A small subsea company supplies crews that inspect pipelines. Its crews need a tethered underwater vehicle with two side booms, flown from a vessel, that follows a laid pipe and films both flanks while sonar heads measure the seabed beside it. It must also move sideways, climb, and turn on the spot. Between surveys it carries other tools. The first vehicles go straight to working crews, who must be able to service them on deck with hand tools.

The vehicle works in sea water. It carries the crews' own heads: two profilers, 101.5 mm in diameter, 248 mm long and 2 kg each, and a scanning sonar, 94 mm in diameter and 194 mm high. Their tether is 18 mm thick, with two power cores, an earth core and one fibre.

The maker is a jobbing machine shop. It has no hardened moulds or press dies, and two fitters do the assembly.

| Target or limit | Value |
|---|---|
| Built per year | 12 |
| Depth | 600 m |
| Payload, weight in water, booms included | 15 kg |
| Mass in air, ballasted for survey | at most 115 kg |
| Size with booms and tether off, camera level | at most 1.1 x 0.85 x 0.65 m |
| Survey speed | 1 m/s |
| Main camera's view | straight up to straight down |
| Boom slope, set on deck between dives | three or more settings, 20° to 30° down |
| Flank cameras from the centre line | at least 0.6 m |
| Lift by crane | 2 g |
| Tether's working pull | 1500 N |
| Boom tip set down on the seabed | 200 N upward |
| Trim | 0 to 1 kg light, level within 2° |
| Propellers | out of reach of a 12 mm finger probe |
| Supply at the vehicle | 300 V DC, at most 20 A |

# The design

**What a dive asks**

1. **Loads.** At 600 m the sea presses with 6 MPa. A 2 g lift at the mass limit is 115 x 9.81 x 2 = 2256 N, so I use 2300 N. The tether pulls 1500 N and a grounded boom tip 200 N. With about 0.42 m² of frontal area and a drag coefficient of 1, running at 1 m/s takes 0.5 x 1025 x 0.42 = 215 N, before the tether's drag.

**Float high, carry low**

2. **An open frame, with foam above and electronics below.** A slim closed hull would drag less, but it has no floor for a tool skid and resists moving sideways. I estimate the centre of buoyancy 50 mm above the centre of mass. At 10° of tilt that rights the vehicle with 103 x 9.81 x 0.05 x sin 10° = 9 N m.

3. **Polypropylene plates.** The plates are 20 mm, the deck 25 mm. Polypropylene floats; a welded aluminium frame would need extra foam to carry it, and a welding jig. The main M8 joints use steel barrel nuts, because threads in this plastic creep. The fore dowels locate each side plate, and the aft ones lie in 10 mm slots that absorb the scatter over 690 mm.

4. **Foam of 300 kg/m³.** Each litre lifts 1.025 - 0.3 = 0.725 kg. A formed ASA skin protects the float. Eight steel weights, 11 kg in all, fill the unused payload. They bolt to two rows of holes in the floor that also take a skid.

**Thrust in every direction**

5. **Four level thrusters at 45° and two vertical.** At an estimated 160 N each, the level ones push ahead with 4 x 160 x cos 45° = 452 N. Two straight thrusters and one across would give 320 N ahead and only 160 N sideways. The vertical pair stands on the line of the centre of mass, so that diving does not pitch the vehicle. They blow through 176 mm wells in the float, 6 mm clear of their ducts.

6. **Oil-filled motors.** A dry motor needs a thick housing and a shaft seal that holds 6 MPa. Here a spring-loaded diaphragm keeps the oil about 0.1 bar over the sea, so the face seal sees almost no pressure. The motor drives the propeller directly: 2 N m at 2500 rpm is 524 W. Two angular contact bearings take thrust both ways. Their 280 N preload exceeds the 240 N expected at peak torque.

7. **Guarded ducts.** Rings close both ends of each duct, with no gap over 11.6 mm.

**Keeping 6 MPa out**

8. **One dry pod.** Its 6061 tube has a 5 mm wall at the waist, so the hoop stress is 6 x 79.5 / 5 = 95 MPa. It buckles at an estimated 13 MPa. Thicker collars make room for lid screws and seals. Each lid has two O-rings. The front leads end in a blind-mate plug, so the electronics slide out aft with the rear lid alone.

9. **Flat acrylic windows.** The main camera's is 21 mm thick over a 60 mm bore: 1.26 x 6 x (30/21)² = 15 MPa in bending.

**Camera and lamp on one axis**

10. **A tilting platform between two uprights.** Camera above and lamp below partly balance. Even if all of the estimated 4 kg hung 76 mm off the axis, it would need 4 x 9.81 x 0.076 = 3 N m. The gearmotor gives 6 N m, which leaves 3 N m for seals and leads. A pan-and-tilt unit would add a second drive and its seals, though the vehicle already turns on the spot.

**Pulls go into steel**

11. **A welded 316 lift frame.** A 38.1 mm square beam joins the side plates, and an arm carries the lug forward over the centre of mass. Taken as hinged at its ends, the beam bends with 2300 x 657 / 4 = 378 N m, about 110 MPa against a yield of about 205 MPa. A spine runs aft from the beam to the tether's grip, which hangs level with the level thrusters, so that pull and thrust do not pitch the vehicle.

**Booms that meet the seabed**

12. **Slotted 30 x 30 aluminium profile with a pinned knee.** A motorised knee would add seals for a setting that is made on deck. Five holes give 20° to 30° in steps of 2.5°. At 30° a tip load of 200 N makes 70 N m, and the pin 65 mm from the pivot carries 1.1 kN in double shear. At the side plate the inner boom bends with 200 x 0.655 = 131 N m, or 54 MPa.

**Power and leads**

13. **Supply.** Six drivers at 3 A peak and 0.7 A for the converters make 18.7 A. The tether plugs into an oil-filled junction box, and one lead goes on to the pod. Each thruster has its own fuse, lead and wet-mate connector. Zinc anodes guard the aluminium against sea water; their life is still to be calculated.

**Making twelve a year**

- Frame plates, saddles and clamps: routed from plate, so shapes stay flat and edge holes are drilled in a jig.
- Round housings, shafts and round windows: turned, with seats that must align cut in one chucking where possible.
- Propellers, ducts and guards: laser-sintered nylon, since their curves would otherwise need moulds.
- Lift frame: sawn tube and laser-cut plate, welded and passivated.
- Shelves and brackets: laser-cut, and bent where needed.
- Float: foam poured in a simple mould, skin drawn over a raised tool.
- Bought: motors, drivers, bearings, seals, connectors, converters and cameras. The sonar heads come from the crews.

**Assembly and service**

1. Build and test the thrusters, tilt drive, cameras and pod on the bench.
2. Bolt junction box, weights, stern plates, pod and tilt unit to the floor.
3. Mount inner booms, lift frame, thrusters and sonar on the deck, then set it on its dowels.
4. Push on the side plates and bolt them.
5. Add float, shelves, profilers and outer booms; tie the leads and trim in a tank.

For service with hex keys, pod electronics leave aft. Two screws hold each thruster in its saddle; the vertical pair comes out only once the float is off.

**Check against the brief**

| Target | Verdict |
|---|---|
| 12 a year | No hardened tools; fitters' hours to be estimated |
| 600 m | To be tested; pod tube at 95 MPa, foam's crush strength to be confirmed |
| Payload 15 kg | To be tested; estimated lift is 15 kg, with no reserve; a shallower hollow under the foam adds more |
| Mass 115 kg | Met by estimate: 101 to 103 kg; to be weighed |
| Size | Met: 0.98 x 0.75 x 0.58 m, limit 1.1 x 0.85 x 0.65 m |
| 1 m/s | To be tested; 452 N against 215 N leaves 237 N, or about 21 m of tether broadside; its drag must be worked out first, and thrust or a clump weight added if short |
| Camera view | Range met, ±90°; lip seal friction at depth to be tested |
| Boom slope | Met: five settings, three asked |
| Flank cameras | Met: lenses at least 0.66 m out at the steepest slope, 0.6 m asked |
| 2 g lift | To be proof-loaded; steel beam about 110 MPa, plastic sides unproven, bolt pressure on them to be worked out first |
| Tether 1500 N | To be proof-loaded |
| Boom tip 200 N | To be tested |
| Trim | To be tested; estimated 0.7 kg light, within 1° |
| Finger probe | Open: gaps up to 11.6 mm as drawn, before sintering tolerance and flexing; rings to be set closer, then tried with the probe |
| 20 A | Met only with each driver's current limit set to 3 A: 18.7 A peak |
| Crews' heads | Sonar fits; profilers have 0.1 mm play in HDPE guards, which shrink more in cold water, so the bore must be opened |

Three more weak spots stay open. The inner booms' root bolts lie under the float, so it must be lifted before they come off; the crews have yet to say if that will do. The block that holds each boom down at the side plate hangs on one M6 thread in polypropylene; it needs a barrel nut before release. And when the camera looks straight down, its clamp stands 57 mm ahead of the frame, unprotected; a guard bar must be added.

design.py (build123d, millimetres) builds the pieces and their assembly, and ends with product, the parts list, where each made piece names the folder of its shop programs. Its other words: bodies: what moves as one, the first standing still; joins: how the copies of a body hold; joints: a tree, each at 0 in the pose drawn; after: joints that move first; holds_by: the pair that keeps a setting, or hand, or load; loose: taken away before the rest moves; stops: copies that meet at the end of a range; cables: drawn only; order: each copy with the way it comes from, and how far; show: about six seconds of the product at work; yearly: how many are made in a year; spec: the ratings, loads, sizes and flows of such a product; drives: what moves each axis; tools: tool points with their payload; balances: it walks, flies, swims or balances. Part 1 of 5:

FILE: design.py
"""Inspection ROV with pipeline survey booms. x to port, y aft, z up from the skids."""
import math

from build123d import *


# ---- Standard sizes
PITCH = {3: 0.5, 4: 0.7, 5: 0.8, 6: 1.0, 8: 1.25}
CLEAR = {3: 3.4, 4: 4.5, 5: 5.5, 6: 6.6, 8: 9.0}
PORT, PORT_PITCH = 11.11, 1.27  # 7/16-20 UNF connector port
POWER_PORT, POWER_PITCH = 15.88, 1.411  # 5/8-18 UNF connector port
PENETRATOR, PENETRATOR_PITCH = 20, 1.5  # M20 x 1.5
CONNECTOR, CONNECTOR_T, CONNECTOR_PITCH, CONNECTOR_BORE, CONNECTOR_IN = 26, 4, 19, 14, 10  # flanged connectors: a square on four M3, and a spigot
CORD, CORD_DEPTH, CORD_WIDTH = 2, 1.5, 2.65  # O-ring of 2 and its groove
EDGE = 0.5  # broken edges and lead-ins
SHEET, WASHER_T = 3.04, 1.6
BEARING_FIT = 0.01  # by which a ground m5 seat is over its bearing's bore
GRIP_FIT = 0.08

WIDTH, LENGTH, PLATE, DECK_T = 710, 980, 20, 25
INNER, END = WIDTH / 2 - PLATE, LENGTH / 2
FLOOR_Z, DECK_Z = 12, 360
FLOOR_TOP, DECK_TOP = FLOOR_Z + PLATE, DECK_Z + DECK_T
SIDE_END, SIDE_TOE, SIDE_H = 445, 475, 470
SIDE_WINDOWS = [(-400, -272, 44, 324), (-240, 240, 44, 324), (272, 399, 44, 324), (-345, -20, 394, 447), (20, 399, 394, 447)]
WINDOW_R, EDGE_R = 20, 3
FLOOR_NOTCH, FLOOR_NOTCH_Y, FLOOR_MOUTH = 52, -310, 142
DECK_NOTCH, DECK_NOTCH_Y, DECK_MOUTH = 118, -250, 142
FLOOR_BAYS = [(-282, 212, -138, 138), (170, 282, -45, 138), (-282, 282, 182, 402)]  # the vertical thrusters blow through the first
FLOOR_WINDOWS = [(115, 270, -286, -182), (160, 285, -424, -346)]  # each side
DECK_BAYS = [(-294, 294, -195, 268), (-294, 294, 334, 455), (-294, -160, -432, -330), (160, 212, -432, -330), (-294, -218, -295, -228), (218, 294, -285, -228)]
BARREL_D, BARREL_L, BARREL_IN, EDGE_HOLE = 14, 16, 25, 36  # barrel nuts and their bolt holes
DOWEL_D, DOWEL_L, DOWEL_IN, DOWEL_TIGHT, DOWEL_FREE = 8, 30, 16, 7.9, 8.1
DOWEL_SLOT = 10  # length of the side plates' slots for the aft dowels
SINK_D, SINK, ROOT_SINK, SMALL_SINK_D, SMALL_SINK, KEEL_SINK = 17, 6, 10, 13, 8, 5  # counterbores for M8 and M6 with washers
FRAME_BOLT_Y, FRAME_DOWEL_Y = (-410, -160, 160, 385), (-370, 320)
UPRIGHT_X, UPRIGHT_FRONT, UPRIGHT_BACK, UPRIGHT_FOOT, UPRIGHT_HEEL = 132, -445, -345, -405, -320
UPRIGHT_TOP_Y, UPRIGHT_FOOT_Y, UPRIGHT_WINDOW = (-425, -365), (-387, -338), (-20, 30, -105, -45)
STERN_Y, STERN_W, STERN_POST, STERN_BOLT_X, STERN_TOP_X, STERN_BOLT_Z = 422, 130, 46, (225, 275), 310, (110, 280)
KEEL_W, KEEL_TAIL_W, KEEL_FRONT, KEEL_BACK, KEEL_SCREW_Y = 90, 30, -365, 182, (-290, -160, 160)
CENTRE_Y = -80  # the centre of mass: the lift eye and both vertical thrusters stand on this line, and the drag of a dive acts within 15 of it
BEAM, BEAM_WALL, LIFT_END_T, LIFT_END_H, LIFT_END_TIP, LIFT_BOLT_AT = 38.1, 2.3, 6.35, 44, 12, (32, -40, -112)  # bolts from the beam's middle
LUG_W, LUG_FOOT, LUG_T, LUG_TOP, LUG_EYE = 74, 50, 9.53, 510, 20  # the eye takes a 1 t shackle
BEAM_Z, BEAM_ACCESS = DECK_Z - BEAM / 2, 11
SPINE, SPINE_WALL, SPINE_END, SPINE_BREAK, SPINE_BOLT_Y = 25.4, 1.6, 486, 0.4, (301, 472)
SPINE_SLEEVE_D, SPINE_SLEEVE_WALL, SPINE_HOLE, WELD_CHAMFER = 9.53, 1.4, 9.7, 1
TETHER_D, GRIP_Y, GRIP_D, GRIP_L, GRIP_BOLT, GRIP_BOLT_H, LIMITER_L = 18, 425, 32, 90, 25, 24, 90

# ---- Float and trim
FLOAT_FRONT, FLOAT_BACK, FLOAT_RAKE, FLOAT_DRAFT = -487, 484, 1.5, 3  # the top falls aft
SHOULDER_IN, SHOULDER_H, SHOULDER_EAVE, SHOULDER_RIDGE, SHOULDER_R = 122, 117, 76, 262, 22
MIDDLE_H, MIDDLE_FRONT, MIDDLE_BROW, MIDDLE_BROW_H = 103, -246, 55, 68
BLEND_R, SKIN_GAP = 10, 1  # between shoulders and middle; over the deck
SKIN = 2.05
FLOAT_BOLTS = [(s * 175, y) for y in (-300, 300) for s in (1, -1)]
LUG_WELL = (-45, 45, CENTRE_Y - 30, CENTRE_Y + 85)  # the shackle's pin goes in from aft
FLOOD_H, FLOOD_PORT, FLOOD_STARBOARD, FLOOD_FRONT, FLOOD_BACK, BOSS_D = 56, 310, -280, -190, 326, 64
# Trim, in that foam and with oil and cables: bare, it weighs 79 kg and lifts 15 kg in sea water. The boom kit adds 12.5 kg, 4 in water; 11.5 kg of weights stand in for the rest of the payload.
# It is then 0.7 kg light and level within a degree, with its centre of buoyancy 50 over its centre of mass.
SLEEVE_D, SLEEVE_L, SLEEVE_HEAD, SLEEVE_HEAD_T, SLEEVE_SINK = 20, 92, 36, 4, 6
BLOCK_X, BLOCK_Y, BLOCK_W, BLOCK_L, BLOCK_T, BLOCK_BOLT = 239, -385, 184, 190, 46, 55
WEIGHT_X, WEIGHT_Y, WEIGHT_W, WEIGHT_T, WEIGHT_L, WEIGHT_BOLT = 307, (80, 240), 50.8, 25.4, 138, 40
PAYLOAD_Y = range(-40, 361, 2 * WEIGHT_BOLT)  # a row of holes along each side of the floor, for the weights or a payload skid

# ---- Thrusters: z runs from the tube's connector end to the propeller
MOTOR_D, TUBE_L, SPIGOT_D, SPIGOT_L, SPIGOT_PLAY = 70, 104, 62, 18, 0.05
MOTOR_WAIST, MOTOR_COLLAR, MOTOR_RAMP = 66, 22, 4
RADIAL_Z, GROOVE_Z, RADIAL_TURNS, BOND_TURNS, HEAD_BELOW = 7, 13, (45, 135, 225, 315), (0, 180), 0.35  # from a spigot's root
RELIEF_D, RELIEF_L = 63.6, 10  # the bore over the screw holes is wider than the O-ring's 63
STATOR_D, STATOR_BORE, STACK_Z, STACK_L, WINDING_D, WINDING_L, ROTOR_D = 60, 33, 28, 50, 55, 7, 32
SHAFT_D, TAIL_D, ROTOR_SEAT, COLLAR_D, HUB_SEAT = 12, 10, 15, 17, 10
BEARING_D, TAIL_BEARING_D, BEARING_W, BEARING_Z, TAIL_Z, PRELOAD_T = 28, 26, 8, 92, 8, 2  # 7001 face to face, and 6000
BORE_CLIP, BORE_CLIP_W, SHAFT_CLIP, SHAFT_CLIP_W = 29.4, 1.3, 11.5, 1.1  # DIN 472 and DIN 471 grooves
SEAL_D, SEAL_Z, SEAL_SEAT_Z, SEAL_END, CONE_END, CONE_TIP = 24, 109, 122, 128, 133, 40
BLEED_Z, BLEED_R, BLEED_SINK_D = 118, 24.5, 11
CAP_L, CAP_FLOOR, OIL_D, CAP_FLAT, CAP_PORT_Z, CAP_FILL_Z = 38, -2, 46, 33, -27, -8
WIRE_R, WIRE_D, WIRE_TURNS, TAG_AT, TAG_L = 18.5, 8, (250, 290), (5, 17), 10  # lead holes and earth screw lie beside the driver
DRIVER_D, DRIVER_W, DRIVER_T, DRIVER_PCD = 44, 24, 14, 34
DOME_L, DOME_R, DOME_PCD, DOME_GRIP, DOME_NOTCH, RIM_D, RIM_T, DIAPHRAGM_L = 24, 18, 61, 8, 6.35, 54, 2, 8
CHAMBER_D, CHAMBER_L, PLUNGER_D, PLUNGER_T, SPRING_D, SPRING_WIRE, SPRING_L = 48, 17, 36, 2, 22, 1.2, 11
TELLTALE_D, TELLTALE_BORE, VENT_PCD = 8, 8.4, 30
SHOULDER_Z, HUB_Z, HUB_L, HUB_D, HUB_TIP, PIN_Z, SHAFT_END, SPINNER_L = 134, 136, 27, 38, 30, 140, 160, 16
PROP_D, PROP_Z, PROP_PITCH, BLADES = 140, 150, 100, 3
BLADE = [(12, 24, 7), (30, 32, 5.5), (50, 36, 3.8), (72, 34, 2)]  # radius, chord, thickness
DUCT_D, DUCT_BORE, DUCT_Z, DUCT_END, DUCT_HUB_D, DUCT_HUB_Z, STRUT_T = 164, 143, 112, 180, 78, 88, 4
GUARD_T, GUARD_PCD, GUARD_RINGS, GUARD_TURNS = 4, 154, (19, 32.5, 46, 59.5), (90, 210, 330)
INLET_RINGS, VANE, GUARD_BAR = [(51, 108), (63, 114)], (2, 6), (4, 12)  # radius and z; sections across and along the flow
SADDLE_H, SADDLE_W, SADDLE_T, SADDLE_BOLT, SADDLE_FOOT, SADDLE_EAR, SADDLE_Z, SPLIT = 85, 100, 25, 42, 22, 22, 45, 1
THRUST_Z, VECTOR = DECK_Z - SADDLE_H, 45
FRONT_PROP, REAR_PROP = (252, -160), (165, 375)
HEAVE_X, WELL_D, BEAM_Y = 155, 176, CENTRE_Y + SADDLE_H + BEAM / 2

# ---- Electronics pod
POD_Z, POD_Y, POD_L, POD_D, POD_BORE, POD_SEAL, POD_PCD = 122, 15, 450, 171.45, 149, 150, 161
POD_WAIST, POD_COLLAR, POD_RAMP = 159, 30, 10  # the waist buckles at 13 MPa
LID_T, LID_SPIGOT, LID_RECESS, POD_CORD, POD_GROOVE, POD_GROOVE_W, POD_GROOVE_Z = 24, 24, 137, 3.53, 144.4, 4.2, (5, 14)
ELBOW_AT = {"top": (20, 56), "lamp": (54, 1), "profiler": (47, -26), "boom": (27, -53)}  # each side of the front lid
OBLONG_AT, VACUUM_AT, DEPTH_AT, CENTRE_FLANGE, CENTRE_PITCH = (0, -53), (-42, 31), (42, 31), 40, 30
PORT_R, REAR_PORTS, ANODE_AT, ANODE_GRIP, JACK_TURNS = 52, (30, 90, 150, 210, 270, 330), (0, 180), 6, (0, 180)  # degrees from the top
EARTH_AT, BOND_T = [(0, 32), (26, 22), (-26, 22)], 0.6  # earth screws for the tether and for each side's thrusters
HARNESS, HARNESS_Y, HARNESS_Z, HARNESS_NOSE, HARNESS_PLATE, PILLAR_X, PILLAR_L = (24, 56, 34), -391, 6, (48, 20, 12), (80, 28, 3), 34, 40
CRADLE_Y, CRADLE_W, CRADLE_BOLT, STRAP_EAR, STRAP_T, LEAD_CLIP_Z, LEAD_D = (-160, 160), 230, 102, 30, 16, 77, 8
TRAY_Z, TRAY_W, TRAY_L, TRAY_TAB, TRAY_SCREW, TRAY_SLOT, BEND_R = -14, 112, 412, 24, (30, -30), (30, 50, -42, -18), 4  # from the rear lid's inside
REST_Y, REST_T, REST_SCREW, LEAK, LEAK_Z = -294, 10, 49, (10, 14, 5), -66
BOARD_W, BOARD_L, BOARD_T, BOARD_HOLE, STANDOFF_D, STANDOFF_L, FUSE_Y, CONTROL_Y = 100, 110, 1.6, 5, 4.2, 12, -105, -230
FUSE_ROWS, FUSE_OUT, FUSE_IN = (33, 11, -11, -33), 43, (0, 48)  # terminals of the fuse board
FUSE_X, FUSE_PIN, FUSE_PEG = 21, 3.75, 2.7  # holders for 5 x 20 fuses, 500 V, each in line with its terminal's live pin
PLUGS = {"supply": (-22, -47), "link": (0, -47), "compass": (22, -47), "tilt": (-43, -24), "lamps": (43, -24), "sensors": (43, 4),
         "sonars": (-43, 4), "cameras": (-43, 27), "port drivers": (22, 47), "starboard drivers": (-22, 47)}  # headers of the control board
BRICK, BRICK_X, CONVERTER_Y, EAR, EAR_T = (36, 56, 22), 24, -125, 8, 2.5
MUX, MUX_Y, COMPASS, COMPASS_Y = (80, 50, 24), -230, (28, 28, 12), -335

# ---- Junction box and compensator
BOX_X, BOX_Y, BOX, BOX_WALL, BOX_FLOOR, BOX_LID_T, BOX_SCREW_IN, BOX_SEAL_IN = -239, -190, (112, 112, 66), 18, 14, 12, 6.5, 13.5
BOX_PORT_X, BOX_PORT_Z, BOX_HOSE, BOX_BLEED = 18, 38, (-24, -24), (24, 20)
COMP_X, COMP_Y, COMP_FRONT, COMP_D = 250, -75, -150, 96

# ---- Camera tilt: the drive's z runs inboard from the upright's outer face
TILT_Y, TILT_Z = -400, 280
NOSE_D, NOSE_L, HEAD_T, HEAD_SPIGOT, HEAD_BORE, HEAD_PCD = 36, 19, 14, 30, 38, 52
TILT_BEARING_Z, LIP_D, LIP_W, POT_Z, POT_T, POT_LEAD = -14, 22, 5, -29, 9, (20.5, 20)
KEY_W, KEY_L, KEY_TOP, SOCKET_L = 3, 14, 5.4, 18  # DIN 6885 key on the gearmotor's shaft
FLANGE_D, FLANGE_T, FLANGE_PCD, GEAR_D, GEAR_L, GEAR_PCD, GEAR_PILOT, GEAR_SHAFT = 58, 5, 51, 36, 80, 28, 22, 8
CAN_L, CAN_END, BUSH_T, TEST_R, SHAFT_TIP, SHAFT_LEAD = 136, 12, 10, 24, 10, 4
PLATFORM_W, PLATFORM_T, PLATFORM_FRONT, PLATFORM_BACK, PLATFORM_SINK, SHAFT_IN, CROSS_SCREW_X = 194, 25, -70, 40, 9, 30, 80
CAMERA_Z, CAMERA_FRONT, CAMERA_D, CAMERA_L, CAMERA_TAIL, CAMERA_BORE = 76, -82, 90, 118, 72, 60
WINDOW_D, WINDOW_T, BEZEL_T, CAMERA_PCD, REAR_WALL = 76, 21, 5, 82, 12
PORT_GAP = 1  # between the camera's cage and the port, which bows in at depth
CLAMP_W, CLAMP_T, CLAMP_TOP, CLAMP_LUG, CLAMP_LUG_H, CLAMP_FOOT, CLAMP_SLIT = 126, 36, 55, 32, 71, 22, 6.35
OBLONG_W, OBLONG_H, OBLONG_L, OBLONG_BACK, OBLONG_FLOOR, OBLONG_GLASS = 160, 70, 62, -13, 16, 20
EYE_AT, EYE_D, EYE_ROOM, LIGHT_X0, LIGHT_X1, LIGHT_H, OBLONG_FOOT = (-45, 10), 22, 26, -11, 68, 46, 24
OBLONG_PORT, OBLONG_LED, OBLONG_LED_X, PAD_T = (-21, 4), (26, 48, 24), 27.5, 0.5
LIGHT_R, LIGHT_INSET, PANE_SEAL, PANE_OUT, PILOT_D, PILOT_T = 8, 3, 3.3, 4.5, 34, 12  # lamp and pilot camera each have a room and a pane
LEAD_ROOM, LEAD_HOLE, LEAD_HOLE_L, LEAD_SLANT, LEAD_OFFSET = 12, 5, 39, 30, 4
OBLONG_SCREWS = [(-74, 29), (-74, -29), (-16, 31), (-16, -31), (44, 31), (44, -31), (76, 0)]

# ---- Round lamp, sonar
LAMP_D, LAMP_L, LAMP_TAIL, LAMP_HEAD, LAMP_BORE, LAMP_GLASS, LAMP_GLASS_T, LAMP_PCD, LAMP_FOOT = 72, 58, 56, 26, 42, 52, 15, 62, 20
LAMP_FLOOR, LAMP_POCKET, LAMP_PASS = 18, 24, CONNECTOR + 2  # room for the leads behind the module, and for the connector in the brackets
LAMP_X, LAMP_Y, LAMP_Z, LAMP_BRACKET_W, LAMP_BRACKET_FOOT, LAMP_BRACKET_BOLT = 254, -385, 270, 64, 36, (18, -22)
SONAR_X, SONAR_Y, SONAR_D, SONAR_H, SONAR_TAPER, SONAR_WELL, SONAR_PCD = 256, -330, 92, 194, 7, 100, 64

# ---- Booms: u runs outboard from the knee, w upward
PROFILE, SLOT, SLOT_LIP, SLOT_W, SLOT_DEPTH, PROFILE_WEB, PROFILE_HOLE = 30, 8.2, 2.2, 16.5, 9, 2.2, 6.8  # 30 x 30, slot 8
BOOM_Y, BOOM_Z, BOOM_ROOT, BOOM_END, KNEE_X = -463, DECK_Z - PROFILE / 2, 143, 610, 630
ROOT_BOLT_X, SHELF_BOLT_X = (165, 210, 255, 300), (395, 525)
KNEE_HOLES = [(65, 30), (85, 27.5), (105, 25), (125, 22.5), (145, 20)]  # radius and the slope that it gives
SLOPE = {1: 22.5, -1: 27.5}  # port, starboard
KNEE_SLOT_R, CHEEK_BOLT_U, OUTER_TAIL, OUTER_L, GEAR_BOLT_U, TIP_BOLT_U = 45, (-29, -80), -12, 372, (182, 262), 358
TIP_T, TIP_ARM_T = 48, 38
TIP = [(312, -17, 20), (346, 6, 20), (377, 37, 5), (395, 16, 6), (382, -25, 8), (269, -91, 4), (244, -60, 4)]
SHELF_OUT, SHELF_BACK, SHELF_LIP, SHELF_SCREW_Y, SHELF_SCREW_Z = 635, -215, 36, (-405, -260), 338
INLINE_X, INLINE_Y, INLINE_D, INLINE_L, CLIP_T, CLIP_W, CLIP_TAB = 402, -322, 20, 72, 1.2, 12, 10
SHELF_PASS, PORT_PASS, STARBOARD_PASS = (28, 48), (470, -408), (402, -390)  # openings that the leads' plugs go through
PROFILER_X, GUARD_FLAT, GUARD_D, GUARD_BORE, GUARD_L, GUARD_FRONT, PROFILER_D = 590, 6, 127, 101.6, 240, -625, 101.5
GUARD_SEAT, SCAN_FROM, SCAN_TO, SCAN_BELOW = 110, 176, 228, 12  # the guard is cut away under the transducer
CHOCK_W, CHOCK_TOP_W, CHOCK_H, CHOCK_FLOOR, CHOCK_L, CHOCK_Y = 84, 122, 22, 3, 54, -412
BEACON_X, BEACON_Y, BEACON_D, BEACON_H, JAW_W, JAW_T, JAW_H, JAW_SCREW, JAW_FOOT = -466, -412, 42, 111, 88, 30, 27, 29, (38, 20)
PROBE_D, PROBE_L, PROBE_OUT, PROBE_CLAMP_W, PROBE_CLAMP_T, PROBE_SLIT = 32, 76, 34, 44, 22, 4.76
BOOM_LAMP_AT, PROBE_AT, PROBE_AIM, PROBE_BACK, GEAR_WASHER_T = (193, -72), (126, -55), (12, 48), 12, 3
KEEPER, KEEPER_X = (32, 28, 16), 345
FLASHER_Y, FLASHER_Z, FLASHER_D, FLASHER_H = -400, 422, 32, 37
TIE_X, TIE_Z, ROOT_TIE_X, TIE_GROOVE = (452, 506), (160, 200, 295), 266, (6.35, 4.5, 50)

X, Y, Z = Vector(1, 0, 0), Vector(0, 1, 0), Vector(0, 0, 1)
ON_BASE, HANGING = (Align.CENTER, Align.CENTER, Align.MIN), (Align.CENTER, Align.CENTER, Align.MAX)
SIDES = (1, -1)  # port, starboard


# ======== Sketches and features
class Chamfer(float):
    """Marks a corner's size as a chamfer, not a radius."""


BREAK, LEAD = Chamfer(EDGE), Chamfer(1)


def outline(corners, plane=Plane.XY):
    """A polygon; a corner's third number is its radius or chamfer."""
    if sum(a[0] * b[1] - a[1] * b[0] for a, b in zip(corners, [*corners[1:], corners[0]])) < 0:
        corners = corners[::-1]
    with BuildSketch(plane) as sketch:
        Polygon(*[c[:2] for c in corners], align=None)
        for x, y, size in (c for c in corners if len(c) > 2):
            corner = sketch.vertices().sort_by_distance((x, y, 0))[0]
            (chamfer if isinstance(size, Chamfer) else fillet)(corner, float(size))
    return sketch.sketch


def half_section(*corners):
    """The half section of a turned piece, from (diameter, z) corners."""
    return outline([(d / 2, *rest) for d, *rest in corners], Plane.XZ)


def groove(d, root, z, width):
    """The corners of a groove in the diameter d, from z over its signed width."""
    return (d, z), (root, z), (root, z + width), (d, z + width)


def both_sides(corners):
    """An outline from its half at +x."""
    return [*corners, *[(-x, *rest) for x, *rest in corners[::-1]]]


def window(x0, x1, y0, y1, r=WINDOW_R):
    return outline([(x0, y0, r), (x1, y0, r), (x1, y1, r), (x0, y1, r)])


def seat(at, out=Z, along=None):
    """The place of a screw's head or of a hole's mouth; out points away from the work."""
    return Plane(origin=at, z_dir=out, x_dir=along).location


def polar(r, angle):
    return r * math.cos(math.radians(angle)), r * math.sin(math.radians(angle))


def circle_of(pcd, turns, z, out=Z):
    return [seat((*polar(pcd / 2, a), z), out) for a in turns]


def radial(d, z, turns=RADIAL_TURNS):
    return [seat((*polar(d / 2, a), z), (*polar(1, a), 0)) for a in turns]


def sunk(seats, depth):
    return [s * Pos(0, 0, -depth) for s in seats]


def drill(seats, d, depth):
    with Locations(*seats):
        Cylinder(d / 2, depth, align=HANGING, mode=Mode.SUBTRACT)


def counterbore(seats, size, depth, sink_d, sink):
    drill(seats, CLEAR[size], depth)
    drill(seats, sink_d, sink)


def countersink(seats, size, depth, below=0):
    drill(seats, CLEAR[size], depth)
    head = 2.25 * size / 2 + below
    with Locations(*seats):
        Cone(0, head, head, align=HANGING, mode=Mode.SUBTRACT)


def tap(seats, size, depth):
    """A blind thread, with its core hole three pitches deeper."""
    drill(seats, size - PITCH[size], depth + 3 * PITCH[size])
    drill(seats, size, depth)


def barrel_joint(edge_seats):
    """Bolt holes in a plate's edge, each crossed from above by a blind hole whose floor holds a barrel nut in line."""
    drill(edge_seats, CLEAR[8], EDGE_HOLE)
    with Locations(*[s.position - Z * BARREL_L / 2 for s in sunk(edge_seats, BARREL_IN)]):
        Cylinder(BARREL_D / 2, DECK_T, align=ON_BASE, mode=Mode.SUBTRACT)


def dowel_holes(edge_seats):
    drill(edge_seats, DOWEL_TIGHT, DOWEL_IN + 4)


def flange_screws(pitch=CONNECTOR_PITCH, z=0):
    return [Pos(s * pitch / 2, t * pitch / 2, z) for s in SIDES for t in SIDES]


def flanged_port(seats, depth, pitch=CONNECTOR_PITCH):
    """A connector's bore, and the four blind threads that clock its flange."""
    drill(seats, CONNECTOR_BORE, depth)
    tap([at * screw for at in seats for screw in flange_screws(pitch)], 3, 7)


def rim(part, side):
    """The edges round the top (-1) or bottom (0) face."""
    return part.faces().sort_by(Axis.Z)[side].outer_wire().edges()


# ======== Places that several pieces share
def thruster_place(x, y, way):
    """A level thruster from its propeller's centre; its saddle stands toward +y of the piece, which is up."""
    way = Vector(*way, 0)
    return seat(Vector(x, y, THRUST_Z) - way * PROP_Z, way, Z.cross(way))


THRUSTERS = [*[thruster_place(s * FRONT_PROP[0], FRONT_PROP[1], polar(1, 90 - s * VECTOR)) for s in SIDES],
             *[thruster_place(s * REAR_PROP[0], REAR_PROP[1], polar(1, 90 + s * VECTOR)) for s in SIDES],
             *[seat((s * HEAVE_X, CENTRE_Y, BEAM_Z - SADDLE_Z), Z, Y * -s) for s in SIDES]]
SADDLES = [*[at * Pos(0, 0, SADDLE_Z) for at in THRUSTERS[:4]], *[Pos(s * HEAVE_X, CENTRE_Y, BEAM_Z) for s in SIDES], seat((COMP_X, COMP_Y, FLOOR_TOP + SADDLE_H), Y, X)]
SADDLE_FEET = [seat((s * SADDLE_FOOT, SADDLE_H, 0), Y) for s in SIDES]
SADDLE_EARS = [seat((s * SADDLE_BOLT, -SADDLE_EAR, 0), -Y) for s in SIDES]
PLATE_Z = (FLOOR_Z + PLATE / 2, DECK_Z + DECK_T / 2)
SIDE_BOLTS = [*[(y, z) for z in PLATE_Z for y in FRAME_BOLT_Y], *[(STERN_Y, z) for z in STERN_BOLT_Z]]
SIDE_DOWELS = [(y, z) for z in PLATE_Z for y in FRAME_DOWEL_Y]
FORE_DOWELS, AFT_DOWELS = SIDE_DOWELS[::2], SIDE_DOWELS[1::2]
STERN_BOLTS, STERN_TOPS = ([(s * x, STERN_Y) for s in SIDES for x in xs] for xs in (STERN_BOLT_X, [STERN_TOP_X]))
STERN_DOWEL_X, FOOT_DOWEL_Y, TOP_DOWEL_Y = (sum(bolts) / 2 for bolts in (STERN_BOLT_X, UPRIGHT_FOOT_Y, UPRIGHT_TOP_Y))
FLOOR_DOWELS = [*[(s * UPRIGHT_X, FOOT_DOWEL_Y) for s in SIDES], *[(s * STERN_DOWEL_X, STERN_Y) for s in SIDES]]
DECK_DOWELS = [(s * UPRIGHT_X, TOP_DOWEL_Y) for s in SIDES]
LIFT_BOLTS = [(BEAM_Y + y, BEAM_Z) for y in LIFT_BOLT_AT]
SPINE_BOLTS = [(0, y) for y in SPINE_BOLT_Y]
BLOCK_BOLTS = [(s * BLOCK_X, BLOCK_Y + t * BLOCK_BOLT) for s in SIDES for t in SIDES]
WEIGHT_STACKS = [(s * WEIGHT_X, y) for y in WEIGHT_Y for s in SIDES]
WEIGHT_BOLTS = [(x, y + t * WEIGHT_BOLT) for x, y in WEIGHT_STACKS for t in SIDES]
CRADLE_BOLTS = [(s * CRADLE_BOLT, y) for y in CRADLE_Y for s in SIDES]
LAMP_BOLTS = [(LAMP_X + s * LAMP_BRACKET_BOLT[0], LAMP_Y + LAMP_BRACKET_BOLT[1]) for s in SIDES]
SONAR_SCREWS = [(SONAR_X + polar(SONAR_PCD / 2, a)[0], SONAR_Y + polar(SONAR_PCD / 2, a)[1]) for a in RADIAL_TURNS]
BOX_FEET = [(s * (BOX[0] - BOX_WALL) / 2, s * BOX[1] / 4) for s in SIDES]
BOX_SCREWS = [(s * (BOX[0] / 2 - BOX_SCREW_IN), t * (BOX[1] / 2 - 10)) for s in SIDES for t in (-1, 0, 1)]
FLASHER_SCREW = (FLASHER_Y + FLASHER_D / 2 + CLIP_TAB, FLASHER_Z + FLASHER_H / 2)
KEEPER_Z = DECK_Z + KEEPER[2] / 2
SHELF_TOP = DECK_Z + SHEET
PROFILER_Z = SHELF_TOP + GUARD_D / 2 - GUARD_FLAT


def feet_of(saddles):
    """Where the saddles' screws stand in plan."""
    return [tuple((at * foot).position)[:2] for at in saddles for foot in SADDLE_FEET]


def on_top(points, z):
    return [seat((x, y, z)) for x, y in points]


def beneath(points, z=0):
    return [seat((x, y, z), -Z) for x, y in points]


# ======== Frame
def side_plate():
    """x aft, y up, z outboard. The fore dowels locate it; the aft ones lie in slots, and set its height only."""
    with BuildPart() as part:
        extrude(outline(both_sides([(SIDE_TOE, 0, 12), (SIDE_TOE, 55, 20), (SIDE_END, 100, 30), (SIDE_END, SIDE_H, 30)])), PLATE)
        fillet(rim(part, -1), EDGE_R)
        for opening in SIDE_WINDOWS:
            extrude(window(*opening), PLATE, mode=Mode.SUBTRACT)
        counterbore(on_top(SIDE_BOLTS + LIFT_BOLTS, PLATE), 8, PLATE, SINK_D, SINK)
        drill(on_top(FORE_DOWELS, PLATE), DOWEL_FREE, PLATE)
        with BuildSketch(), Locations(*AFT_DOWELS):
            SlotOverall(DOWEL_SLOT, DOWEL_FREE)
        extrude(amount=PLATE, mode=Mode.SUBTRACT)
        drill(on_top([(y, SHELF_SCREW_Z) for y in SHELF_SCREW_Y], PLATE), 6, PLATE)
        tap([seat((-SIDE_END, KEEPER_Z, PLATE / 2), -X)], 6, 16)
    return part.part


def make_port_side():
    with BuildPart() as part:
        add(side_plate())
        drill(on_top([FLASHER_SCREW], PLATE), 5, PLATE)
    return part.part


def make_starboard_side():
    with BuildPart() as part:
        add(side_plate().mirror(Plane.YZ))
    return part.part


def make_floor():
    with BuildPart() as part:
        extrude(outline(both_sides([(FLOOR_NOTCH, FLOOR_NOTCH_Y, 15), (FLOOR_MOUTH, -END, 15), (INNER, -END, 28), (INNER, SIDE_END, 10)])), PLATE)
        for opening in FLOOR_BAYS + [(s * x0, s * x1, y0, y1) for s in SIDES for x0, x1, y0, y1 in FLOOR_WINDOWS]:
            extrude(window(*opening), PLATE, mode=Mode.SUBTRACT)
        barrel_joint([seat((s * INNER, y, PLATE / 2), X * s) for s in SIDES for y in FRAME_BOLT_Y])
        dowel_holes([seat((s * INNER, y, PLATE / 2), X * s) for s in SIDES for y in FRAME_DOWEL_Y])
        counterbore(beneath([(s * UPRIGHT_X, y) for s in SIDES for y in UPRIGHT_FOOT_Y] + STERN_BOLTS), 8, PLATE, SINK_D, SINK)
        counterbore(beneath(feet_of(SADDLES[6:]) + [(BOX_X + x, BOX_Y + y) for x, y in BOX_FEET]), 6, PLATE, SMALL_SINK_D, SMALL_SINK)
        counterbore(beneath(CRADLE_BOLTS), 8, PLATE, SINK_D, SINK)
        drill(beneath(FLOOR_DOWELS), DOWEL_FREE, PLATE)
        drill(beneath(BLOCK_BOLTS + [(s * WEIGHT_X, y) for s in SIDES for y in PAYLOAD_Y]), CLEAR[8], PLATE)
        drill(beneath([(0, y) for y in KEEL_SCREW_Y]), 6, PLATE)
    return part.part


def make_deck():
    with BuildPart() as part:
        extrude(outline(both_sides([(DECK_NOTCH, DECK_NOTCH_Y, 12), (DECK_NOTCH, UPRIGHT_FRONT - 10, 20), (DECK_MOUTH, -END, 15),
                                    (INNER - 20, -END, 10), (INNER - 8, UPRIGHT_FRONT, 10), (INNER, UPRIGHT_FRONT + 8), (INNER, END, 28)])), DECK_T)
        for opening in DECK_BAYS:
            extrude(window(*opening), DECK_T, mode=Mode.SUBTRACT)
        drill(on_top([(SONAR_X, SONAR_Y)], DECK_T), 32, DECK_T)
        barrel_joint([seat((s * INNER, y, DECK_T / 2), X * s) for s in SIDES for y in FRAME_BOLT_Y])
        dowel_holes([seat((s * INNER, y, DECK_T / 2), X * s) for s in SIDES for y in FRAME_DOWEL_Y])
        counterbore(on_top([(s * UPRIGHT_X, y) for s in SIDES for y in UPRIGHT_TOP_Y] + STERN_TOPS, DECK_T), 8, DECK_T, SINK_D, DECK_T - PLATE + SINK)
        counterbore(on_top([(s * x, BOOM_Y) for s in SIDES for x in ROOT_BOLT_X], DECK_T), 8, DECK_T, SINK_D, ROOT_SINK)
        counterbore(on_top(feet_of(SADDLES[:4]) + LAMP_BOLTS + SPINE_BOLTS, DECK_T), 6, DECK_T, SMALL_SINK_D, SMALL_SINK)
        drill(on_top(DECK_DOWELS, DECK_T), DOWEL_FREE, DECK_T)
        drill(on_top(FLOAT_BOLTS, DECK_T), 8, DECK_T)
        drill(on_top(SONAR_SCREWS, DECK_T), CLEAR[5], DECK_T)
        with BuildSketch(), Locations((ROOT_TIE_X, -END)):  # a cable tie passes over the port boom
            SlotCenterToCenter(2 * TIE_GROOVE[2], TIE_GROOVE[0], rotation=90)
        extrude(amount=TIE_GROOVE[1], mode=Mode.SUBTRACT)
    return part.part


def make_upright():
    """x aft, y up, from the tilt axis."""
    front, back, toe, heel = (y - TILT_Y for y in (UPRIGHT_FRONT, UPRIGHT_BACK, UPRIGHT_FOOT, UPRIGHT_HEEL))
    top, bottom = DECK_Z - TILT_Z, FLOOR_TOP - TILT_Z
    with BuildPart() as part:
        extrude(outline([(front, top), (front, -105, 30), (toe, -150, 30), (toe, bottom), (heel, bottom), (heel, -190, 30), (back, -150, 30), (back, top)]), PLATE)
        barrel_joint([*[seat((y - TILT_Y, top, PLATE / 2), Y) for y in UPRIGHT_TOP_Y], *[seat((y - TILT_Y, bottom, PLATE / 2), -Y) for y in UPRIGHT_FOOT_Y]])
        dowel_holes([seat((TOP_DOWEL_Y - TILT_Y, top, PLATE / 2), Y), seat((FOOT_DOWEL_Y - TILT_Y, bottom, PLATE / 2), -Y)])
        extrude(window(*UPRIGHT_WINDOW), PLATE, mode=Mode.SUBTRACT)
        drill([seat((0, 0, PLATE))], NOSE_D + 0.2, PLATE)
        drill(circle_of(HEAD_PCD, RADIAL_TURNS, PLATE), CLEAR[5], PLATE)
    return part.part


def make_stern_plate():
    """Carries the deck's stern and keeps the frame square; the pod's chassis slides out between the pair. x inboard, y up."""
    top = DECK_Z - FLOOR_TOP
    with BuildPart() as part:
        extrude(outline([(0, 0), (STERN_W, 0), (STERN_W, 46, 10), (STERN_POST, 130, 60), (STERN_POST, top), (0, top)]), PLATE)
        barrel_joint([*[seat((0, z - FLOOR_TOP, PLATE / 2), -X) for z in STERN_BOLT_Z], *[seat((INNER - x, 0, PLATE / 2), -Y) for x in STERN_BOLT_X],
                      seat((INNER - STERN_TOP_X, top, PLATE / 2), Y)])
        dowel_holes([seat((INNER - STERN_DOWEL_X, 0, PLATE / 2), -Y)])
    return part.part


def make_keel():
    with BuildPart() as part:
        extrude(outline(both_sides([(KEEL_W / 2, KEEL_FRONT, 6), (KEEL_W / 2, KEEL_SCREW_Y[0], 20), (KEEL_TAIL_W / 2, KEEL_SCREW_Y[1], 20), (KEEL_TAIL_W / 2, KEEL_BACK, 6)])), FLOOR_Z)
        counterbore(beneath([(0, y) for y in KEEL_SCREW_Y]), 6, FLOOR_Z, SMALL_SINK_D, KEEL_SINK)
    return part.part


def box_section(side, wall, plane):
    """Square stainless tube."""
    r = round(1.75 * wall)
    with BuildSketch(plane) as sketch:
        RectangleRounded(side, side, r)
        RectangleRounded(side - 2 * wall, side - 2 * wall, r - wall, mode=Mode.SUBTRACT)
    return sketch.sketch


def make_lift_beam():
    with BuildPart() as part:
        extrude(box_section(BEAM, BEAM_WALL, Plane.YZ), INNER - LIFT_END_T, both=True)
        counterbore([seat((x, BEAM / 2, 0), Y) for x, _ in feet_of(SADDLES[4:6])], 6, BEAM, BEAM_ACCESS, BEAM / 2)  # the heads pass the near wall
    return part.part


def make_lift_arm():
    """Runs forward from the beam to the lug, which closes its end, so that the pull goes into its side walls."""
    length = SADDLE_H - LUG_T / 2
    with BuildPart() as part:
        extrude(box_section(BEAM, BEAM_WALL, Plane.XZ), length)
        drill(on_top([(0, -length / 2)], BEAM / 2), CLEAR[6], BEAM)  # lets it flood and drain
    return part.part


def make_lift_end():
    """x aft from the beam; it reaches forward past the line of the lift eye."""
    back, front, top = max(LIFT_BOLT_AT) + LIFT_END_TIP, min(LIFT_BOLT_AT) - LIFT_END_TIP, BEAM / 2
    heel, bottom = LIFT_END_H - top, top - LIFT_END_H
    with BuildPart() as part:
        extrude(outline([(back, top, 3), (-heel, top, 20), (front, LIFT_END_TIP, 6), (front, -LIFT_END_TIP, 6), (-heel, bottom, 20), (back, bottom, 3)]), LIFT_END_T)
        drill(on_top([(y, 0) for y in LIFT_BOLT_AT], LIFT_END_T), 8, LIFT_END_T)
    return part.part


def make_lift_lug():
    """y runs up from the arm's top."""
    height = LUG_TOP - DECK_Z
    with BuildPart() as part:
        extrude(outline(both_sides([(LUG_FOOT / 2, -LIFT_END_H, 3), (LUG_W / 2, 0, 40), (LUG_W / 2, height, 32)])), LUG_T)
        drill(on_top([(0, height - 26)], LUG_T), LUG_EYE, LUG_T)
    return part.part


def make_tow_spine():
    """Takes the tether's pull along the centre line into the lift beam."""
    root = BEAM_Y + BEAM / 2
    with BuildPart() as part:
        extrude(box_section(SPINE, SPINE_WALL, Plane.XZ.offset(-root)), root - SPINE_END)
        chamfer(part.faces().sort_by(Axis.Y)[-1].edges(), SPINE_BREAK)
        drill(on_top(SPINE_BOLTS, SPINE / 2), SPINE_HOLE, SPINE)
        with Locations(*on_top(SPINE_BOLTS, SPINE / 2), *beneath(SPINE_BOLTS, -SPINE / 2)):
            Cone(SPINE_HOLE / 2, SPINE_HOLE / 2 + WELD_CHAMFER, WELD_CHAMFER, align=HANGING, mode=Mode.SUBTRACT)
    return part.part


def make_spine_sleeve():
    """Welded through the spine and dressed flush, so that the bolt does not crush the box section."""
    with BuildPart() as part:
        Cylinder(SPINE_SLEEVE_D / 2, SPINE)
        Hole(SPINE_SLEEVE_D / 2 - SPINE_SLEEVE_WALL)
    return part.part


def make_tow_cheek():
    """A pair hangs from the spine's sides and holds the tether in the plane of the level thrusters. x aft, y up, from the grip's middle."""
    end, top, low = GRIP_BOLT + 12, DECK_Z - THRUST_Z - 6, GRIP_BOLT_H - 10
    with BuildPart() as part:
        extrude(outline([(end, top, 3), (-end - 20, top, 3), (-end - 20, top - SPINE, 10), (-end, low, 8), (end, low, 8)]), SHEET)
        drill(on_top([(s * GRIP_BOLT, GRIP_BOLT_H) for s in SIDES], SHEET), CLEAR[6], SHEET)
    return part.part


# ======== Float and trim
def float_body(inset, base=0):
    """The float's outer form, less a wall: two shoulders and a lower middle, set back for the camera."""
    lean, below = math.tan(math.radians(FLOAT_DRAFT)), -40
    raked = Rot(-FLOAT_RAKE, 0, 0)
    with BuildPart() as shoulder:
        side = INNER - 1
        across = outline([(SHOULDER_IN + below * lean, below), (side - below * lean, below), (side - SHOULDER_EAVE * lean, SHOULDER_EAVE, 45),
                          (SHOULDER_RIDGE, SHOULDER_H, 80), (SHOULDER_IN + SHOULDER_H * lean, SHOULDER_H, SHOULDER_R + 4)], Plane.XZ)
        extrude(offset(across, -inset, kind=Kind.INTERSECTION, mode=Mode.PRIVATE) if inset else across, LENGTH, both=True)
        split(bisect_by=Plane((0, FLOAT_FRONT + inset, 0), z_dir=(0, 1, -lean)))
        split(bisect_by=Plane((0, FLOAT_BACK - inset, 0), z_dir=(0, -1, -2 * lean)))
        ends = shoulder.faces().sort_by(Axis.Y)
        fillet([e for face in (ends[0], ends[-1]) for e in face.edges() if e.center().Z > below + 10], SHOULDER_R - inset)
    with BuildPart() as middle:
        back = FLOAT_BACK - SHOULDER_R - 4
        along = outline([(MIDDLE_FRONT + below * lean, below), (back - 2 * below * lean, below), (back - 2 * MIDDLE_H * lean, MIDDLE_H, 30),
                         (MIDDLE_FRONT + MIDDLE_BROW, MIDDLE_H, 50), (MIDDLE_FRONT + MIDDLE_BROW_H * lean, MIDDLE_BROW_H, 25)], Plane.YZ)
        extrude(offset(along, -inset, kind=Kind.INTERSECTION, mode=Mode.PRIVATE) if inset else along, SHOULDER_IN + 50, both=True)
    with BuildPart() as body:
        above = lambda piece: (raked * piece).split(Plane.XY.offset(base))
        add([above(shoulder.part), above(shoulder.part.mirror(Plane.YZ))])
        add(above(middle.part))
        fillet([e for e in body.edges(Select.NEW) if e.center().Z > base + 1], BLEND_R + inset)
    return body.part


def lug_well():
    return window(*LUG_WELL)


def float_openings():
    """Wells for the vertical thrusters, the sonar and the lift eye."""
    top = 2 * SHOULDER_H
    drill(on_top([(s * HEAVE_X, CENTRE_Y) for s in SIDES], top), WELL_D, top)
    drill(on_top([(SONAR_X, SONAR_Y)], top), SONAR_WELL, top)
    extrude(lug_well(), top, mode=Mode.SUBTRACT)
    drill(on_top(FLOAT_BOLTS, top), SLEEVE_HEAD + 2, top - SLEEVE_L)


def make_float_skin():
    with BuildPart() as part:
        add(float_body(0, SKIN_GAP))
        add(float_body(SKIN), mode=Mode.SUBTRACT)
        float_openings()
    return part.part


def flood_room():
    """The hollow under the core, which sets lift, pitch and heel. Its air leaves by the wells, and its water through the deck."""
    with BuildPart() as part:
        extrude(window(FLOOD_STARBOARD, FLOOD_PORT, FLOOD_FRONT, FLOOD_BACK), FLOOD_H, taper=2)
        with Locations(*FLOAT_BOLTS):
            Cone(BOSS_D / 2 - 2, BOSS_D / 2, FLOOD_H, align=ON_BASE, mode=Mode.SUBTRACT)
    return part.part


def make_float_core():
    with BuildPart() as part:
        add(float_body(SKIN + 0.1))
        add(flood_room(), mode=Mode.SUBTRACT)
        float_openings()
        drill(on_top(FLOAT_BOLTS, SLEEVE_L), SLEEVE_D + 0.5, SLEEVE_L)
    return part.part


def make_trim_block():
    with BuildPart() as part:
        extrude(window(-BLOCK_W / 2, BLOCK_W / 2, -BLOCK_L / 2, BLOCK_L / 2, 16), BLOCK_T)
        fillet(rim(part, -1), EDGE_R)
        drill(on_top([(0, s * BLOCK_BOLT) for s in SIDES], BLOCK_T), SLEEVE_D + 0.5, BLOCK_T)
    return part.part


def make_foam_sleeve():
    top = SLEEVE_L + SLEEVE_HEAD_T
    with BuildPart() as part:
        revolve(half_section((CLEAR[8], 0), (SLEEVE_D, 0, LEAD), (SLEEVE_D, SLEEVE_L), (SLEEVE_HEAD, SLEEVE_L), (SLEEVE_HEAD, top, LEAD),
                             (14, top), (14, top - SLEEVE_SINK), (CLEAR[8], top - SLEEVE_SINK)), Axis.Z)
    return part.part


def make_trim_weight():
    with BuildPart() as part:
        Box(WEIGHT_W, WEIGHT_L, WEIGHT_T, align=ON_BASE)
        drill(on_top([(0, s * WEIGHT_BOLT) for s in SIDES], WEIGHT_T), CLEAR[8], WEIGHT_T)
    return part.part


# ======== Thruster
PLUG_D, STEP_D = SPIGOT_D - SPIGOT_PLAY, RELIEF_D - 0.1
CORD_ROOT = SPIGOT_D - 2 * CORD_DEPTH
CAP_PORT, CAP_FILL = (seat((0, -CAP_FLAT, z), -Y) for z in (CAP_PORT_Z, CAP_FILL_Z))
CAP_SCREWS = radial(MOTOR_D, RADIAL_Z) + radial(MOTOR_D, TUBE_L - RADIAL_Z, BOND_TURNS)  # on bare seats, so they earth tube and cone from the end cap
CONE_SCREWS, BLEED = radial(DUCT_HUB_D, TUBE_L - RADIAL_Z), seat((0, BLEED_R, BLEED_Z), Y)
CAP_TAG = seat((*TAG_AT, CAP_FLOOR), -Z, Y)
DOME_SCREWS = circle_of(DOME_PCD, RADIAL_TURNS, -CAP_L - DOME_GRIP, -Z)
GUARD_SCREWS = circle_of(GUARD_PCD, GUARD_TURNS, DUCT_END + GUARD_T)
DRIVER_SCREWS = circle_of(DRIVER_PCD, (0, 180), CAP_FLOOR - DRIVER_T, -Z)
STACK_END, SPINNER_Z, PLUNGER_Z = STACK_Z + STACK_L, HUB_Z + HUB_L, -CAP_L - DIAPHRAGM_L - PLUNGER_T


def spigot(root, s):
    """The corners of a spigot from its shoulder past its O-ring; s is the way that it points."""
    step = root + s * RELIEF_L
    return (STEP_D, root), (STEP_D, step, BREAK), (PLUG_D, step), *groove(PLUG_D, CORD_ROOT, root + s * GROOVE_Z, s * CORD_WIDTH)


def mouth(end, s):
    """The corners of the bore for a spigot: the O-ring passes the screw holes untouched, and a cone of 22 degrees leads it in."""
    return (RELIEF_D, end, BREAK), (RELIEF_D, end + s * (RELIEF_L + EDGE)), (SPIGOT_D, end + s * (GROOVE_Z - EDGE))


def make_motor_tube():
    front, waist = TUBE_L - SPIGOT_L - EDGE, [(MOTOR_D, MOTOR_COLLAR), (MOTOR_WAIST, MOTOR_COLLAR + MOTOR_RAMP)]
    with BuildPart() as part:
        revolve(half_section((MOTOR_D, 0, BREAK), *waist, *[(d, TUBE_L - z) for d, z in waist[::-1]], (MOTOR_D, TUBE_L, BREAK), *mouth(TUBE_L, -1), (SPIGOT_D, front),
                             (WINDING_D + 2, front), (WINDING_D + 2, STACK_END),
                             (STATOR_D + 0.05, STACK_END), (STATOR_D + 0.05, SPIGOT_L + 1, BREAK), (SPIGOT_D, SPIGOT_L + 1), *mouth(0, 1)[::-1]), Axis.Z)
        countersink(CAP_SCREWS, 4, 6, HEAD_BELOW)
        drill(radial(MOTOR_D, TUBE_L - RADIAL_Z), CLEAR[4], 6)
    return part.part


def make_output_cone():
    """Stood with the cone up, the motor's air leaves by the bleed screw under the seal."""
    back = TUBE_L - SPIGOT_L
    with BuildPart() as part:
        revolve(half_section((PLUG_D, back, LEAD), *spigot(TUBE_L, -1)[::-1], (MOTOR_D, TUBE_L),
                             (MOTOR_D, TUBE_L + 4), (CONE_TIP, CONE_END), (SHAFT_D + 1, CONE_END), (SHAFT_D + 1, SEAL_END), (SEAL_D, SEAL_END),
                             (SEAL_D, BEARING_Z + 2 * BEARING_W, BREAK), (BEARING_D, BEARING_Z + 2 * BEARING_W),
                             *groove(BEARING_D, BORE_CLIP, BEARING_Z - PRELOAD_T, -BORE_CLIP_W), (BEARING_D, back, BREAK)), Axis.Z)
        tap(radial(STEP_D, TUBE_L - RADIAL_Z, RADIAL_TURNS + BOND_TURNS), 4, 10)
        drill(sunk([BLEED], -SPIGOT_L), BLEED_SINK_D, SPIGOT_L)
        drill([BLEED], 6, BLEED_R)
    return part.part


def make_end_cap():
    with BuildPart() as part:
        revolve(half_section((OIL_D, -CAP_L, BREAK), (MOTOR_D, -CAP_L, BREAK), (MOTOR_D, 0), *spigot(0, 1),
                             (PLUG_D, SPIGOT_L, LEAD), (TAIL_BEARING_D, SPIGOT_L, BREAK), (TAIL_BEARING_D, TAIL_Z - EDGE), (20, TAIL_Z - EDGE), (20, CAP_FLOOR), (OIL_D, CAP_FLOOR)), Axis.Z)
        with Locations((0, -CAP_FLAT, 0)):
            Box(MOTOR_D, 10, CAP_L, align=(Align.CENTER, Align.MAX, Align.MAX), mode=Mode.SUBTRACT)
        drill([CAP_PORT], PORT, 12.2)
        drill([CAP_FILL], 6, 12.2)
        drill(circle_of(2 * WIRE_R, WIRE_TURNS, SPIGOT_L), WIRE_D, SPIGOT_L - CAP_FLOOR)  # for the leads and the oil
        tap(sunk(DRIVER_SCREWS, DRIVER_T), 3, 7)
        tap([CAP_TAG], 4, 8.5)
        tap(radial(STEP_D, RADIAL_Z), 4, 8)
        tap(circle_of(DOME_PCD, RADIAL_TURNS, -CAP_L, -Z), 3, 9.5)
    return part.part

def make_dome():
    """Lets the sea in behind the diaphragm, and seats the spring that keeps the oil 0.1 bar above it."""
    base, top, roof, pocket = -CAP_L, -CAP_L - DOME_L, -CAP_L - CHAMBER_L, PLUNGER_Z - SPRING_L
    with BuildPart() as part:
        revolve(half_section((MOTOR_D, base, BREAK), (MOTOR_D, top, DOME_R), (TELLTALE_BORE, top), (TELLTALE_BORE, pocket), (SPRING_D + 0.6, pocket), (SPRING_D + 0.6, roof, BREAK), (CHAMBER_D, roof), (CHAMBER_D, base - RIM_T, BREAK),
                             (RIM_D + 0.4, base - RIM_T), (RIM_D + 0.4, base)), Axis.Z)
        with BuildSketch(Plane.XY.offset(top)):
            with PolarLocations(DOME_PCD / 2 + 5, len(RADIAL_TURNS), RADIAL_TURNS[0]):
                SlotCenterToCenter(10, DOME_NOTCH)
        extrude(amount=DOME_L - DOME_GRIP, mode=Mode.SUBTRACT)
        drill(DOME_SCREWS, CLEAR[3], DOME_GRIP)
        drill(circle_of(VENT_PCD, (0, 90, 180, 270), top, -Z), CLEAR[3], DOME_L - CHAMBER_L)
    return part.part


def make_plunger():
    """Oil is pumped in through the fill valve until the stem stands 8 out of the dome: 11 ml in hand, where depth and cold take 3. Flush is empty."""
    face, back, pilot, tip = PLUNGER_Z + PLUNGER_T, PLUNGER_Z - 3, SPRING_D - 2 * SPRING_WIRE - 0.4, -CAP_L - DOME_L - DIAPHRAGM_L
    with BuildPart() as part:
        revolve(half_section((0, tip), (TELLTALE_D, tip, LEAD), (TELLTALE_D, back), (pilot, back, BREAK), (pilot, PLUNGER_Z), (PLUNGER_D, PLUNGER_Z), (PLUNGER_D, face, 1), (0, face)), Axis.Z)
    return part.part


def bearing_seat(z):
    """The corners of a shaft's seat for two bearings, and of the circlip's groove beyond them."""
    clip = z + 2 * BEARING_W
    return (SHAFT_D + BEARING_FIT, z), (SHAFT_D + BEARING_FIT, clip), *groove(SHAFT_D, SHAFT_CLIP, clip, SHAFT_CLIP_W)[1:]


def make_thruster_shaft():
    tail_seat = TAIL_D + BEARING_FIT
    with BuildPart() as part:
        revolve(half_section((0, TAIL_Z - 1), (tail_seat, TAIL_Z - 1, BREAK), (tail_seat, TAIL_Z + BEARING_W), (ROTOR_SEAT, TAIL_Z + BEARING_W, BREAK), (ROTOR_SEAT, STACK_END),
                             (COLLAR_D, STACK_END), (COLLAR_D, BEARING_Z), *bearing_seat(BEARING_Z),
                             (SHAFT_D, SHOULDER_Z, Chamfer(0.3)), (HUB_SEAT, SHOULDER_Z), (HUB_SEAT, SHAFT_END, BREAK), (0, SHAFT_END)), Axis.Z)
        tap([seat((0, 0, SHAFT_END))], 4, 11)
        drill([seat((HUB_SEAT, 0, PIN_Z), X)], 3, 2 * HUB_SEAT)
    return part.part


def make_port_propeller():
    """Right-handed; in its duct it takes 2 N m and gives about 160 N at 2500 rpm."""
    with BuildPart() as blade:
        for r, chord, thick in BLADE:
            with BuildSketch(Plane.YZ.offset(r)):
                Ellipse(chord / 2, thick / 2, rotation=math.degrees(math.atan(PROP_PITCH / (2 * math.pi * r))))
        loft()
        Cylinder(PROP_D / 2, HUB_L, rotation=(0, 0, 180), mode=Mode.INTERSECT)
    with BuildPart() as part:
        revolve(half_section((0, HUB_Z), (HUB_D, HUB_Z), (HUB_TIP, SPINNER_Z), (0, SPINNER_Z)), Axis.Z)
        with Locations((0, 0, PROP_Z)), PolarLocations(0, BLADES):
            add(blade.part)
        drill([seat((0, 0, SPINNER_Z))], HUB_SEAT + 0.2, HUB_L)
        with Locations((0, 0, HUB_Z)):
            Box(21, 3.2, PIN_Z - HUB_Z + 2, align=ON_BASE, mode=Mode.SUBTRACT)
    return part.part


def make_starboard_propeller():
    with BuildPart() as part:
        add(make_port_propeller().mirror(Plane.XZ))
    return part.part


def make_spinner():
    tip = SPINNER_Z + SPINNER_L
    with BuildPart() as part:
        revolve(half_section((CLEAR[4], SPINNER_Z - 2), (HUB_SEAT, SPINNER_Z - 2, BREAK), (HUB_SEAT, SPINNER_Z), (HUB_TIP, SPINNER_Z), (HUB_TIP - 3, SPINNER_Z + 8, 10),
                             (13, tip), (8, tip), (8, tip - SPINNER_L / 2), (CLEAR[4], tip - SPINNER_L / 2)), Axis.Z)
    return part.part


def vane_rings(places):
    """Streamlined rings, less than a finger apart."""
    with BuildSketch(Plane.XZ) as sketch:
        with Locations(*places):
            Ellipse(VANE[0] / 2, VANE[1] / 2)
    return sketch.sketch


def make_duct():
    """A nozzle on four struts, which carry the inlet's rings; its sleeve shares the output cone's screws."""
    hub_end = TUBE_L + 2
    with BuildPart() as part:
        revolve(half_section((DUCT_D, DUCT_Z, 3), (DUCT_D, DUCT_Z + 9, 12), (DUCT_BORE + 10, DUCT_Z + 26, 60), (DUCT_BORE + 7, DUCT_END), (DUCT_BORE + 2, DUCT_END), (DUCT_BORE, PROP_Z + 12),
                             (DUCT_BORE, DUCT_Z + 16, 30), (DUCT_D - 12, DUCT_Z, 3)), Axis.Z)
        revolve(half_section((MOTOR_D + 0.2, DUCT_HUB_Z, BREAK), (DUCT_HUB_D, DUCT_HUB_Z, 2), (DUCT_HUB_D, hub_end, 2), (MOTOR_D + 0.2, hub_end)), Axis.Z)
        strut = outline([(MOTOR_D / 2 + 2, DUCT_HUB_Z + 2), (DUCT_D / 2 - 4, DUCT_Z + 3), (DUCT_BORE / 2 + 3, DUCT_Z + 21), (DUCT_BORE / 2 - 4, DUCT_Z + 19), (MOTOR_D / 2 + 2, hub_end - 1)], Plane.XZ)
        for turn in (0, 90, 180, 270):
            extrude(strut.rotate(Axis.Z, turn), STRUT_T / 2, both=True)
        revolve(vane_rings(INLET_RINGS), Axis.Z)
        with Locations(*CONE_SCREWS):
            Cylinder(5, 3, align=HANGING)
        drill(CONE_SCREWS, CLEAR[4], 6)
        bosses = sunk(GUARD_SCREWS, GUARD_T)
        with Locations(*bosses):
            Cylinder(4, 30, align=HANGING)
        drill(bosses, 2.3, 11)  # pilot holes for the tapping screws
    return part.part


def make_guard():
    bore, middle = DUCT_BORE / 2 + 0.5, DUCT_END + GUARD_BAR[1] / 2 + EDGE
    with BuildPart() as bar:
        with BuildSketch(Plane.YZ.offset(2)):
            with Locations((0, middle)):
                Ellipse(GUARD_BAR[0] / 2, GUARD_BAR[1] / 2)
        extrude(amount=bore)
    with BuildPart() as part:
        with BuildSketch(Plane.XY.offset(DUCT_END)):
            Circle(bore + 4)
            Circle(bore, mode=Mode.SUBTRACT)
            with PolarLocations(GUARD_PCD / 2, len(GUARD_TURNS), GUARD_TURNS[0]):
                Circle(4)
        extrude(amount=GUARD_T)
        revolve(half_section((0, DUCT_END + 0.2), (10, DUCT_END + 0.2), (10, DUCT_END + GUARD_BAR[1] + 2, 1), (0, DUCT_END + GUARD_BAR[1] + 2)), Axis.Z)
        with PolarLocations(0, 6):
            add(bar.part)
        revolve(vane_rings([(r, middle - 1) for r in GUARD_RINGS]), Axis.Z)
        drill(GUARD_SCREWS, CLEAR[3], GUARD_T)
    return part.part


def make_saddle():
    with BuildPart() as part:
        extrude(outline(both_sides([(SADDLE_W / 2, SPLIT / 2), (SADDLE_W / 2, 30, 10), (SADDLE_FOOT + 10, 55, 10), (SADDLE_FOOT + 10, SADDLE_H)])), SADDLE_T / 2, both=True)
        Cylinder(MOTOR_WAIST / 2, SADDLE_T, mode=Mode.SUBTRACT)
        tap(SADDLE_FEET, 6, 19)
        tap(sunk(SADDLE_EARS, SADDLE_EAR + SPLIT / 2), 6, 19.5)
    return part.part


def make_saddle_cap():
    with BuildPart() as part:
        extrude(outline(both_sides([(SADDLE_W / 2, -SPLIT / 2), (SADDLE_W / 2, -SADDLE_EAR, 2), (SADDLE_BOLT - 10, -SADDLE_EAR, 3.5), (SADDLE_BOLT - 14, -MOTOR_WAIST / 2 - 9, 20)])), SADDLE_T / 2, both=True)
        Cylinder(MOTOR_WAIST / 2, SADDLE_T, mode=Mode.SUBTRACT)
        drill(SADDLE_EARS, CLEAR[6], SADDLE_EAR)
    return part.part


# ======== Electronics pod; a lid's z points out of the pod, its y up
POD_SCREW_TURNS = range(30, 360, 60)
LID_SCREWS = circle_of(POD_PCD, POD_SCREW_TURNS, LID_T)
BOARD_HOLES = [(s * (BOARD_W / 2 - BOARD_HOLE), t * (BOARD_L / 2 - BOARD_HOLE)) for s in SIDES for t in SIDES]
TRAY_BOTTOM = TRAY_Z - SHEET
BOARD_Z = TRAY_BOTTOM + STANDOFF_L
STANDOFFS = [(x, y + board) for board in (FUSE_Y, CONTROL_Y) for x, y in BOARD_HOLES]
CONVERTERS = [seat((s * BRICK_X, CONVERTER_Y, TRAY_BOTTOM), -Z, X) for s in SIDES]
LEAK_AT = seat((0, LEAK_Z, REST_T / 2), Z, Y)
MUX_AT, COMPASS_AT = seat((0, MUX_Y, TRAY_BOTTOM), -Z, X), seat((0, COMPASS_Y, TRAY_Z), Z, Y)
HARNESS_AT, PILLARS = seat((0, HARNESS_Y, TRAY_Z), Z, Y), [(s * PILLAR_X, HARNESS_Z) for s in SIDES]
LID_ELBOWS = {(name, s): seat((s * x, y, LID_T), Z, X * s) for name, (x, y) in ELBOW_AT.items() for s in SIDES}


def ear_screws(size):
    return [Pos(0, s * (size[1] + EAR) / 2, EAR_T) for s in SIDES]


UNIT_SCREWS = [at * ear for units, size in ((CONVERTERS, BRICK), ([MUX_AT], MUX), ([COMPASS_AT], COMPASS), ([HARNESS_AT], HARNESS)) for at in units for ear in ear_screws(size)]


def ports(turns, r=PORT_R):
    return circle_of(2 * r, [90 - a for a in turns], LID_T)
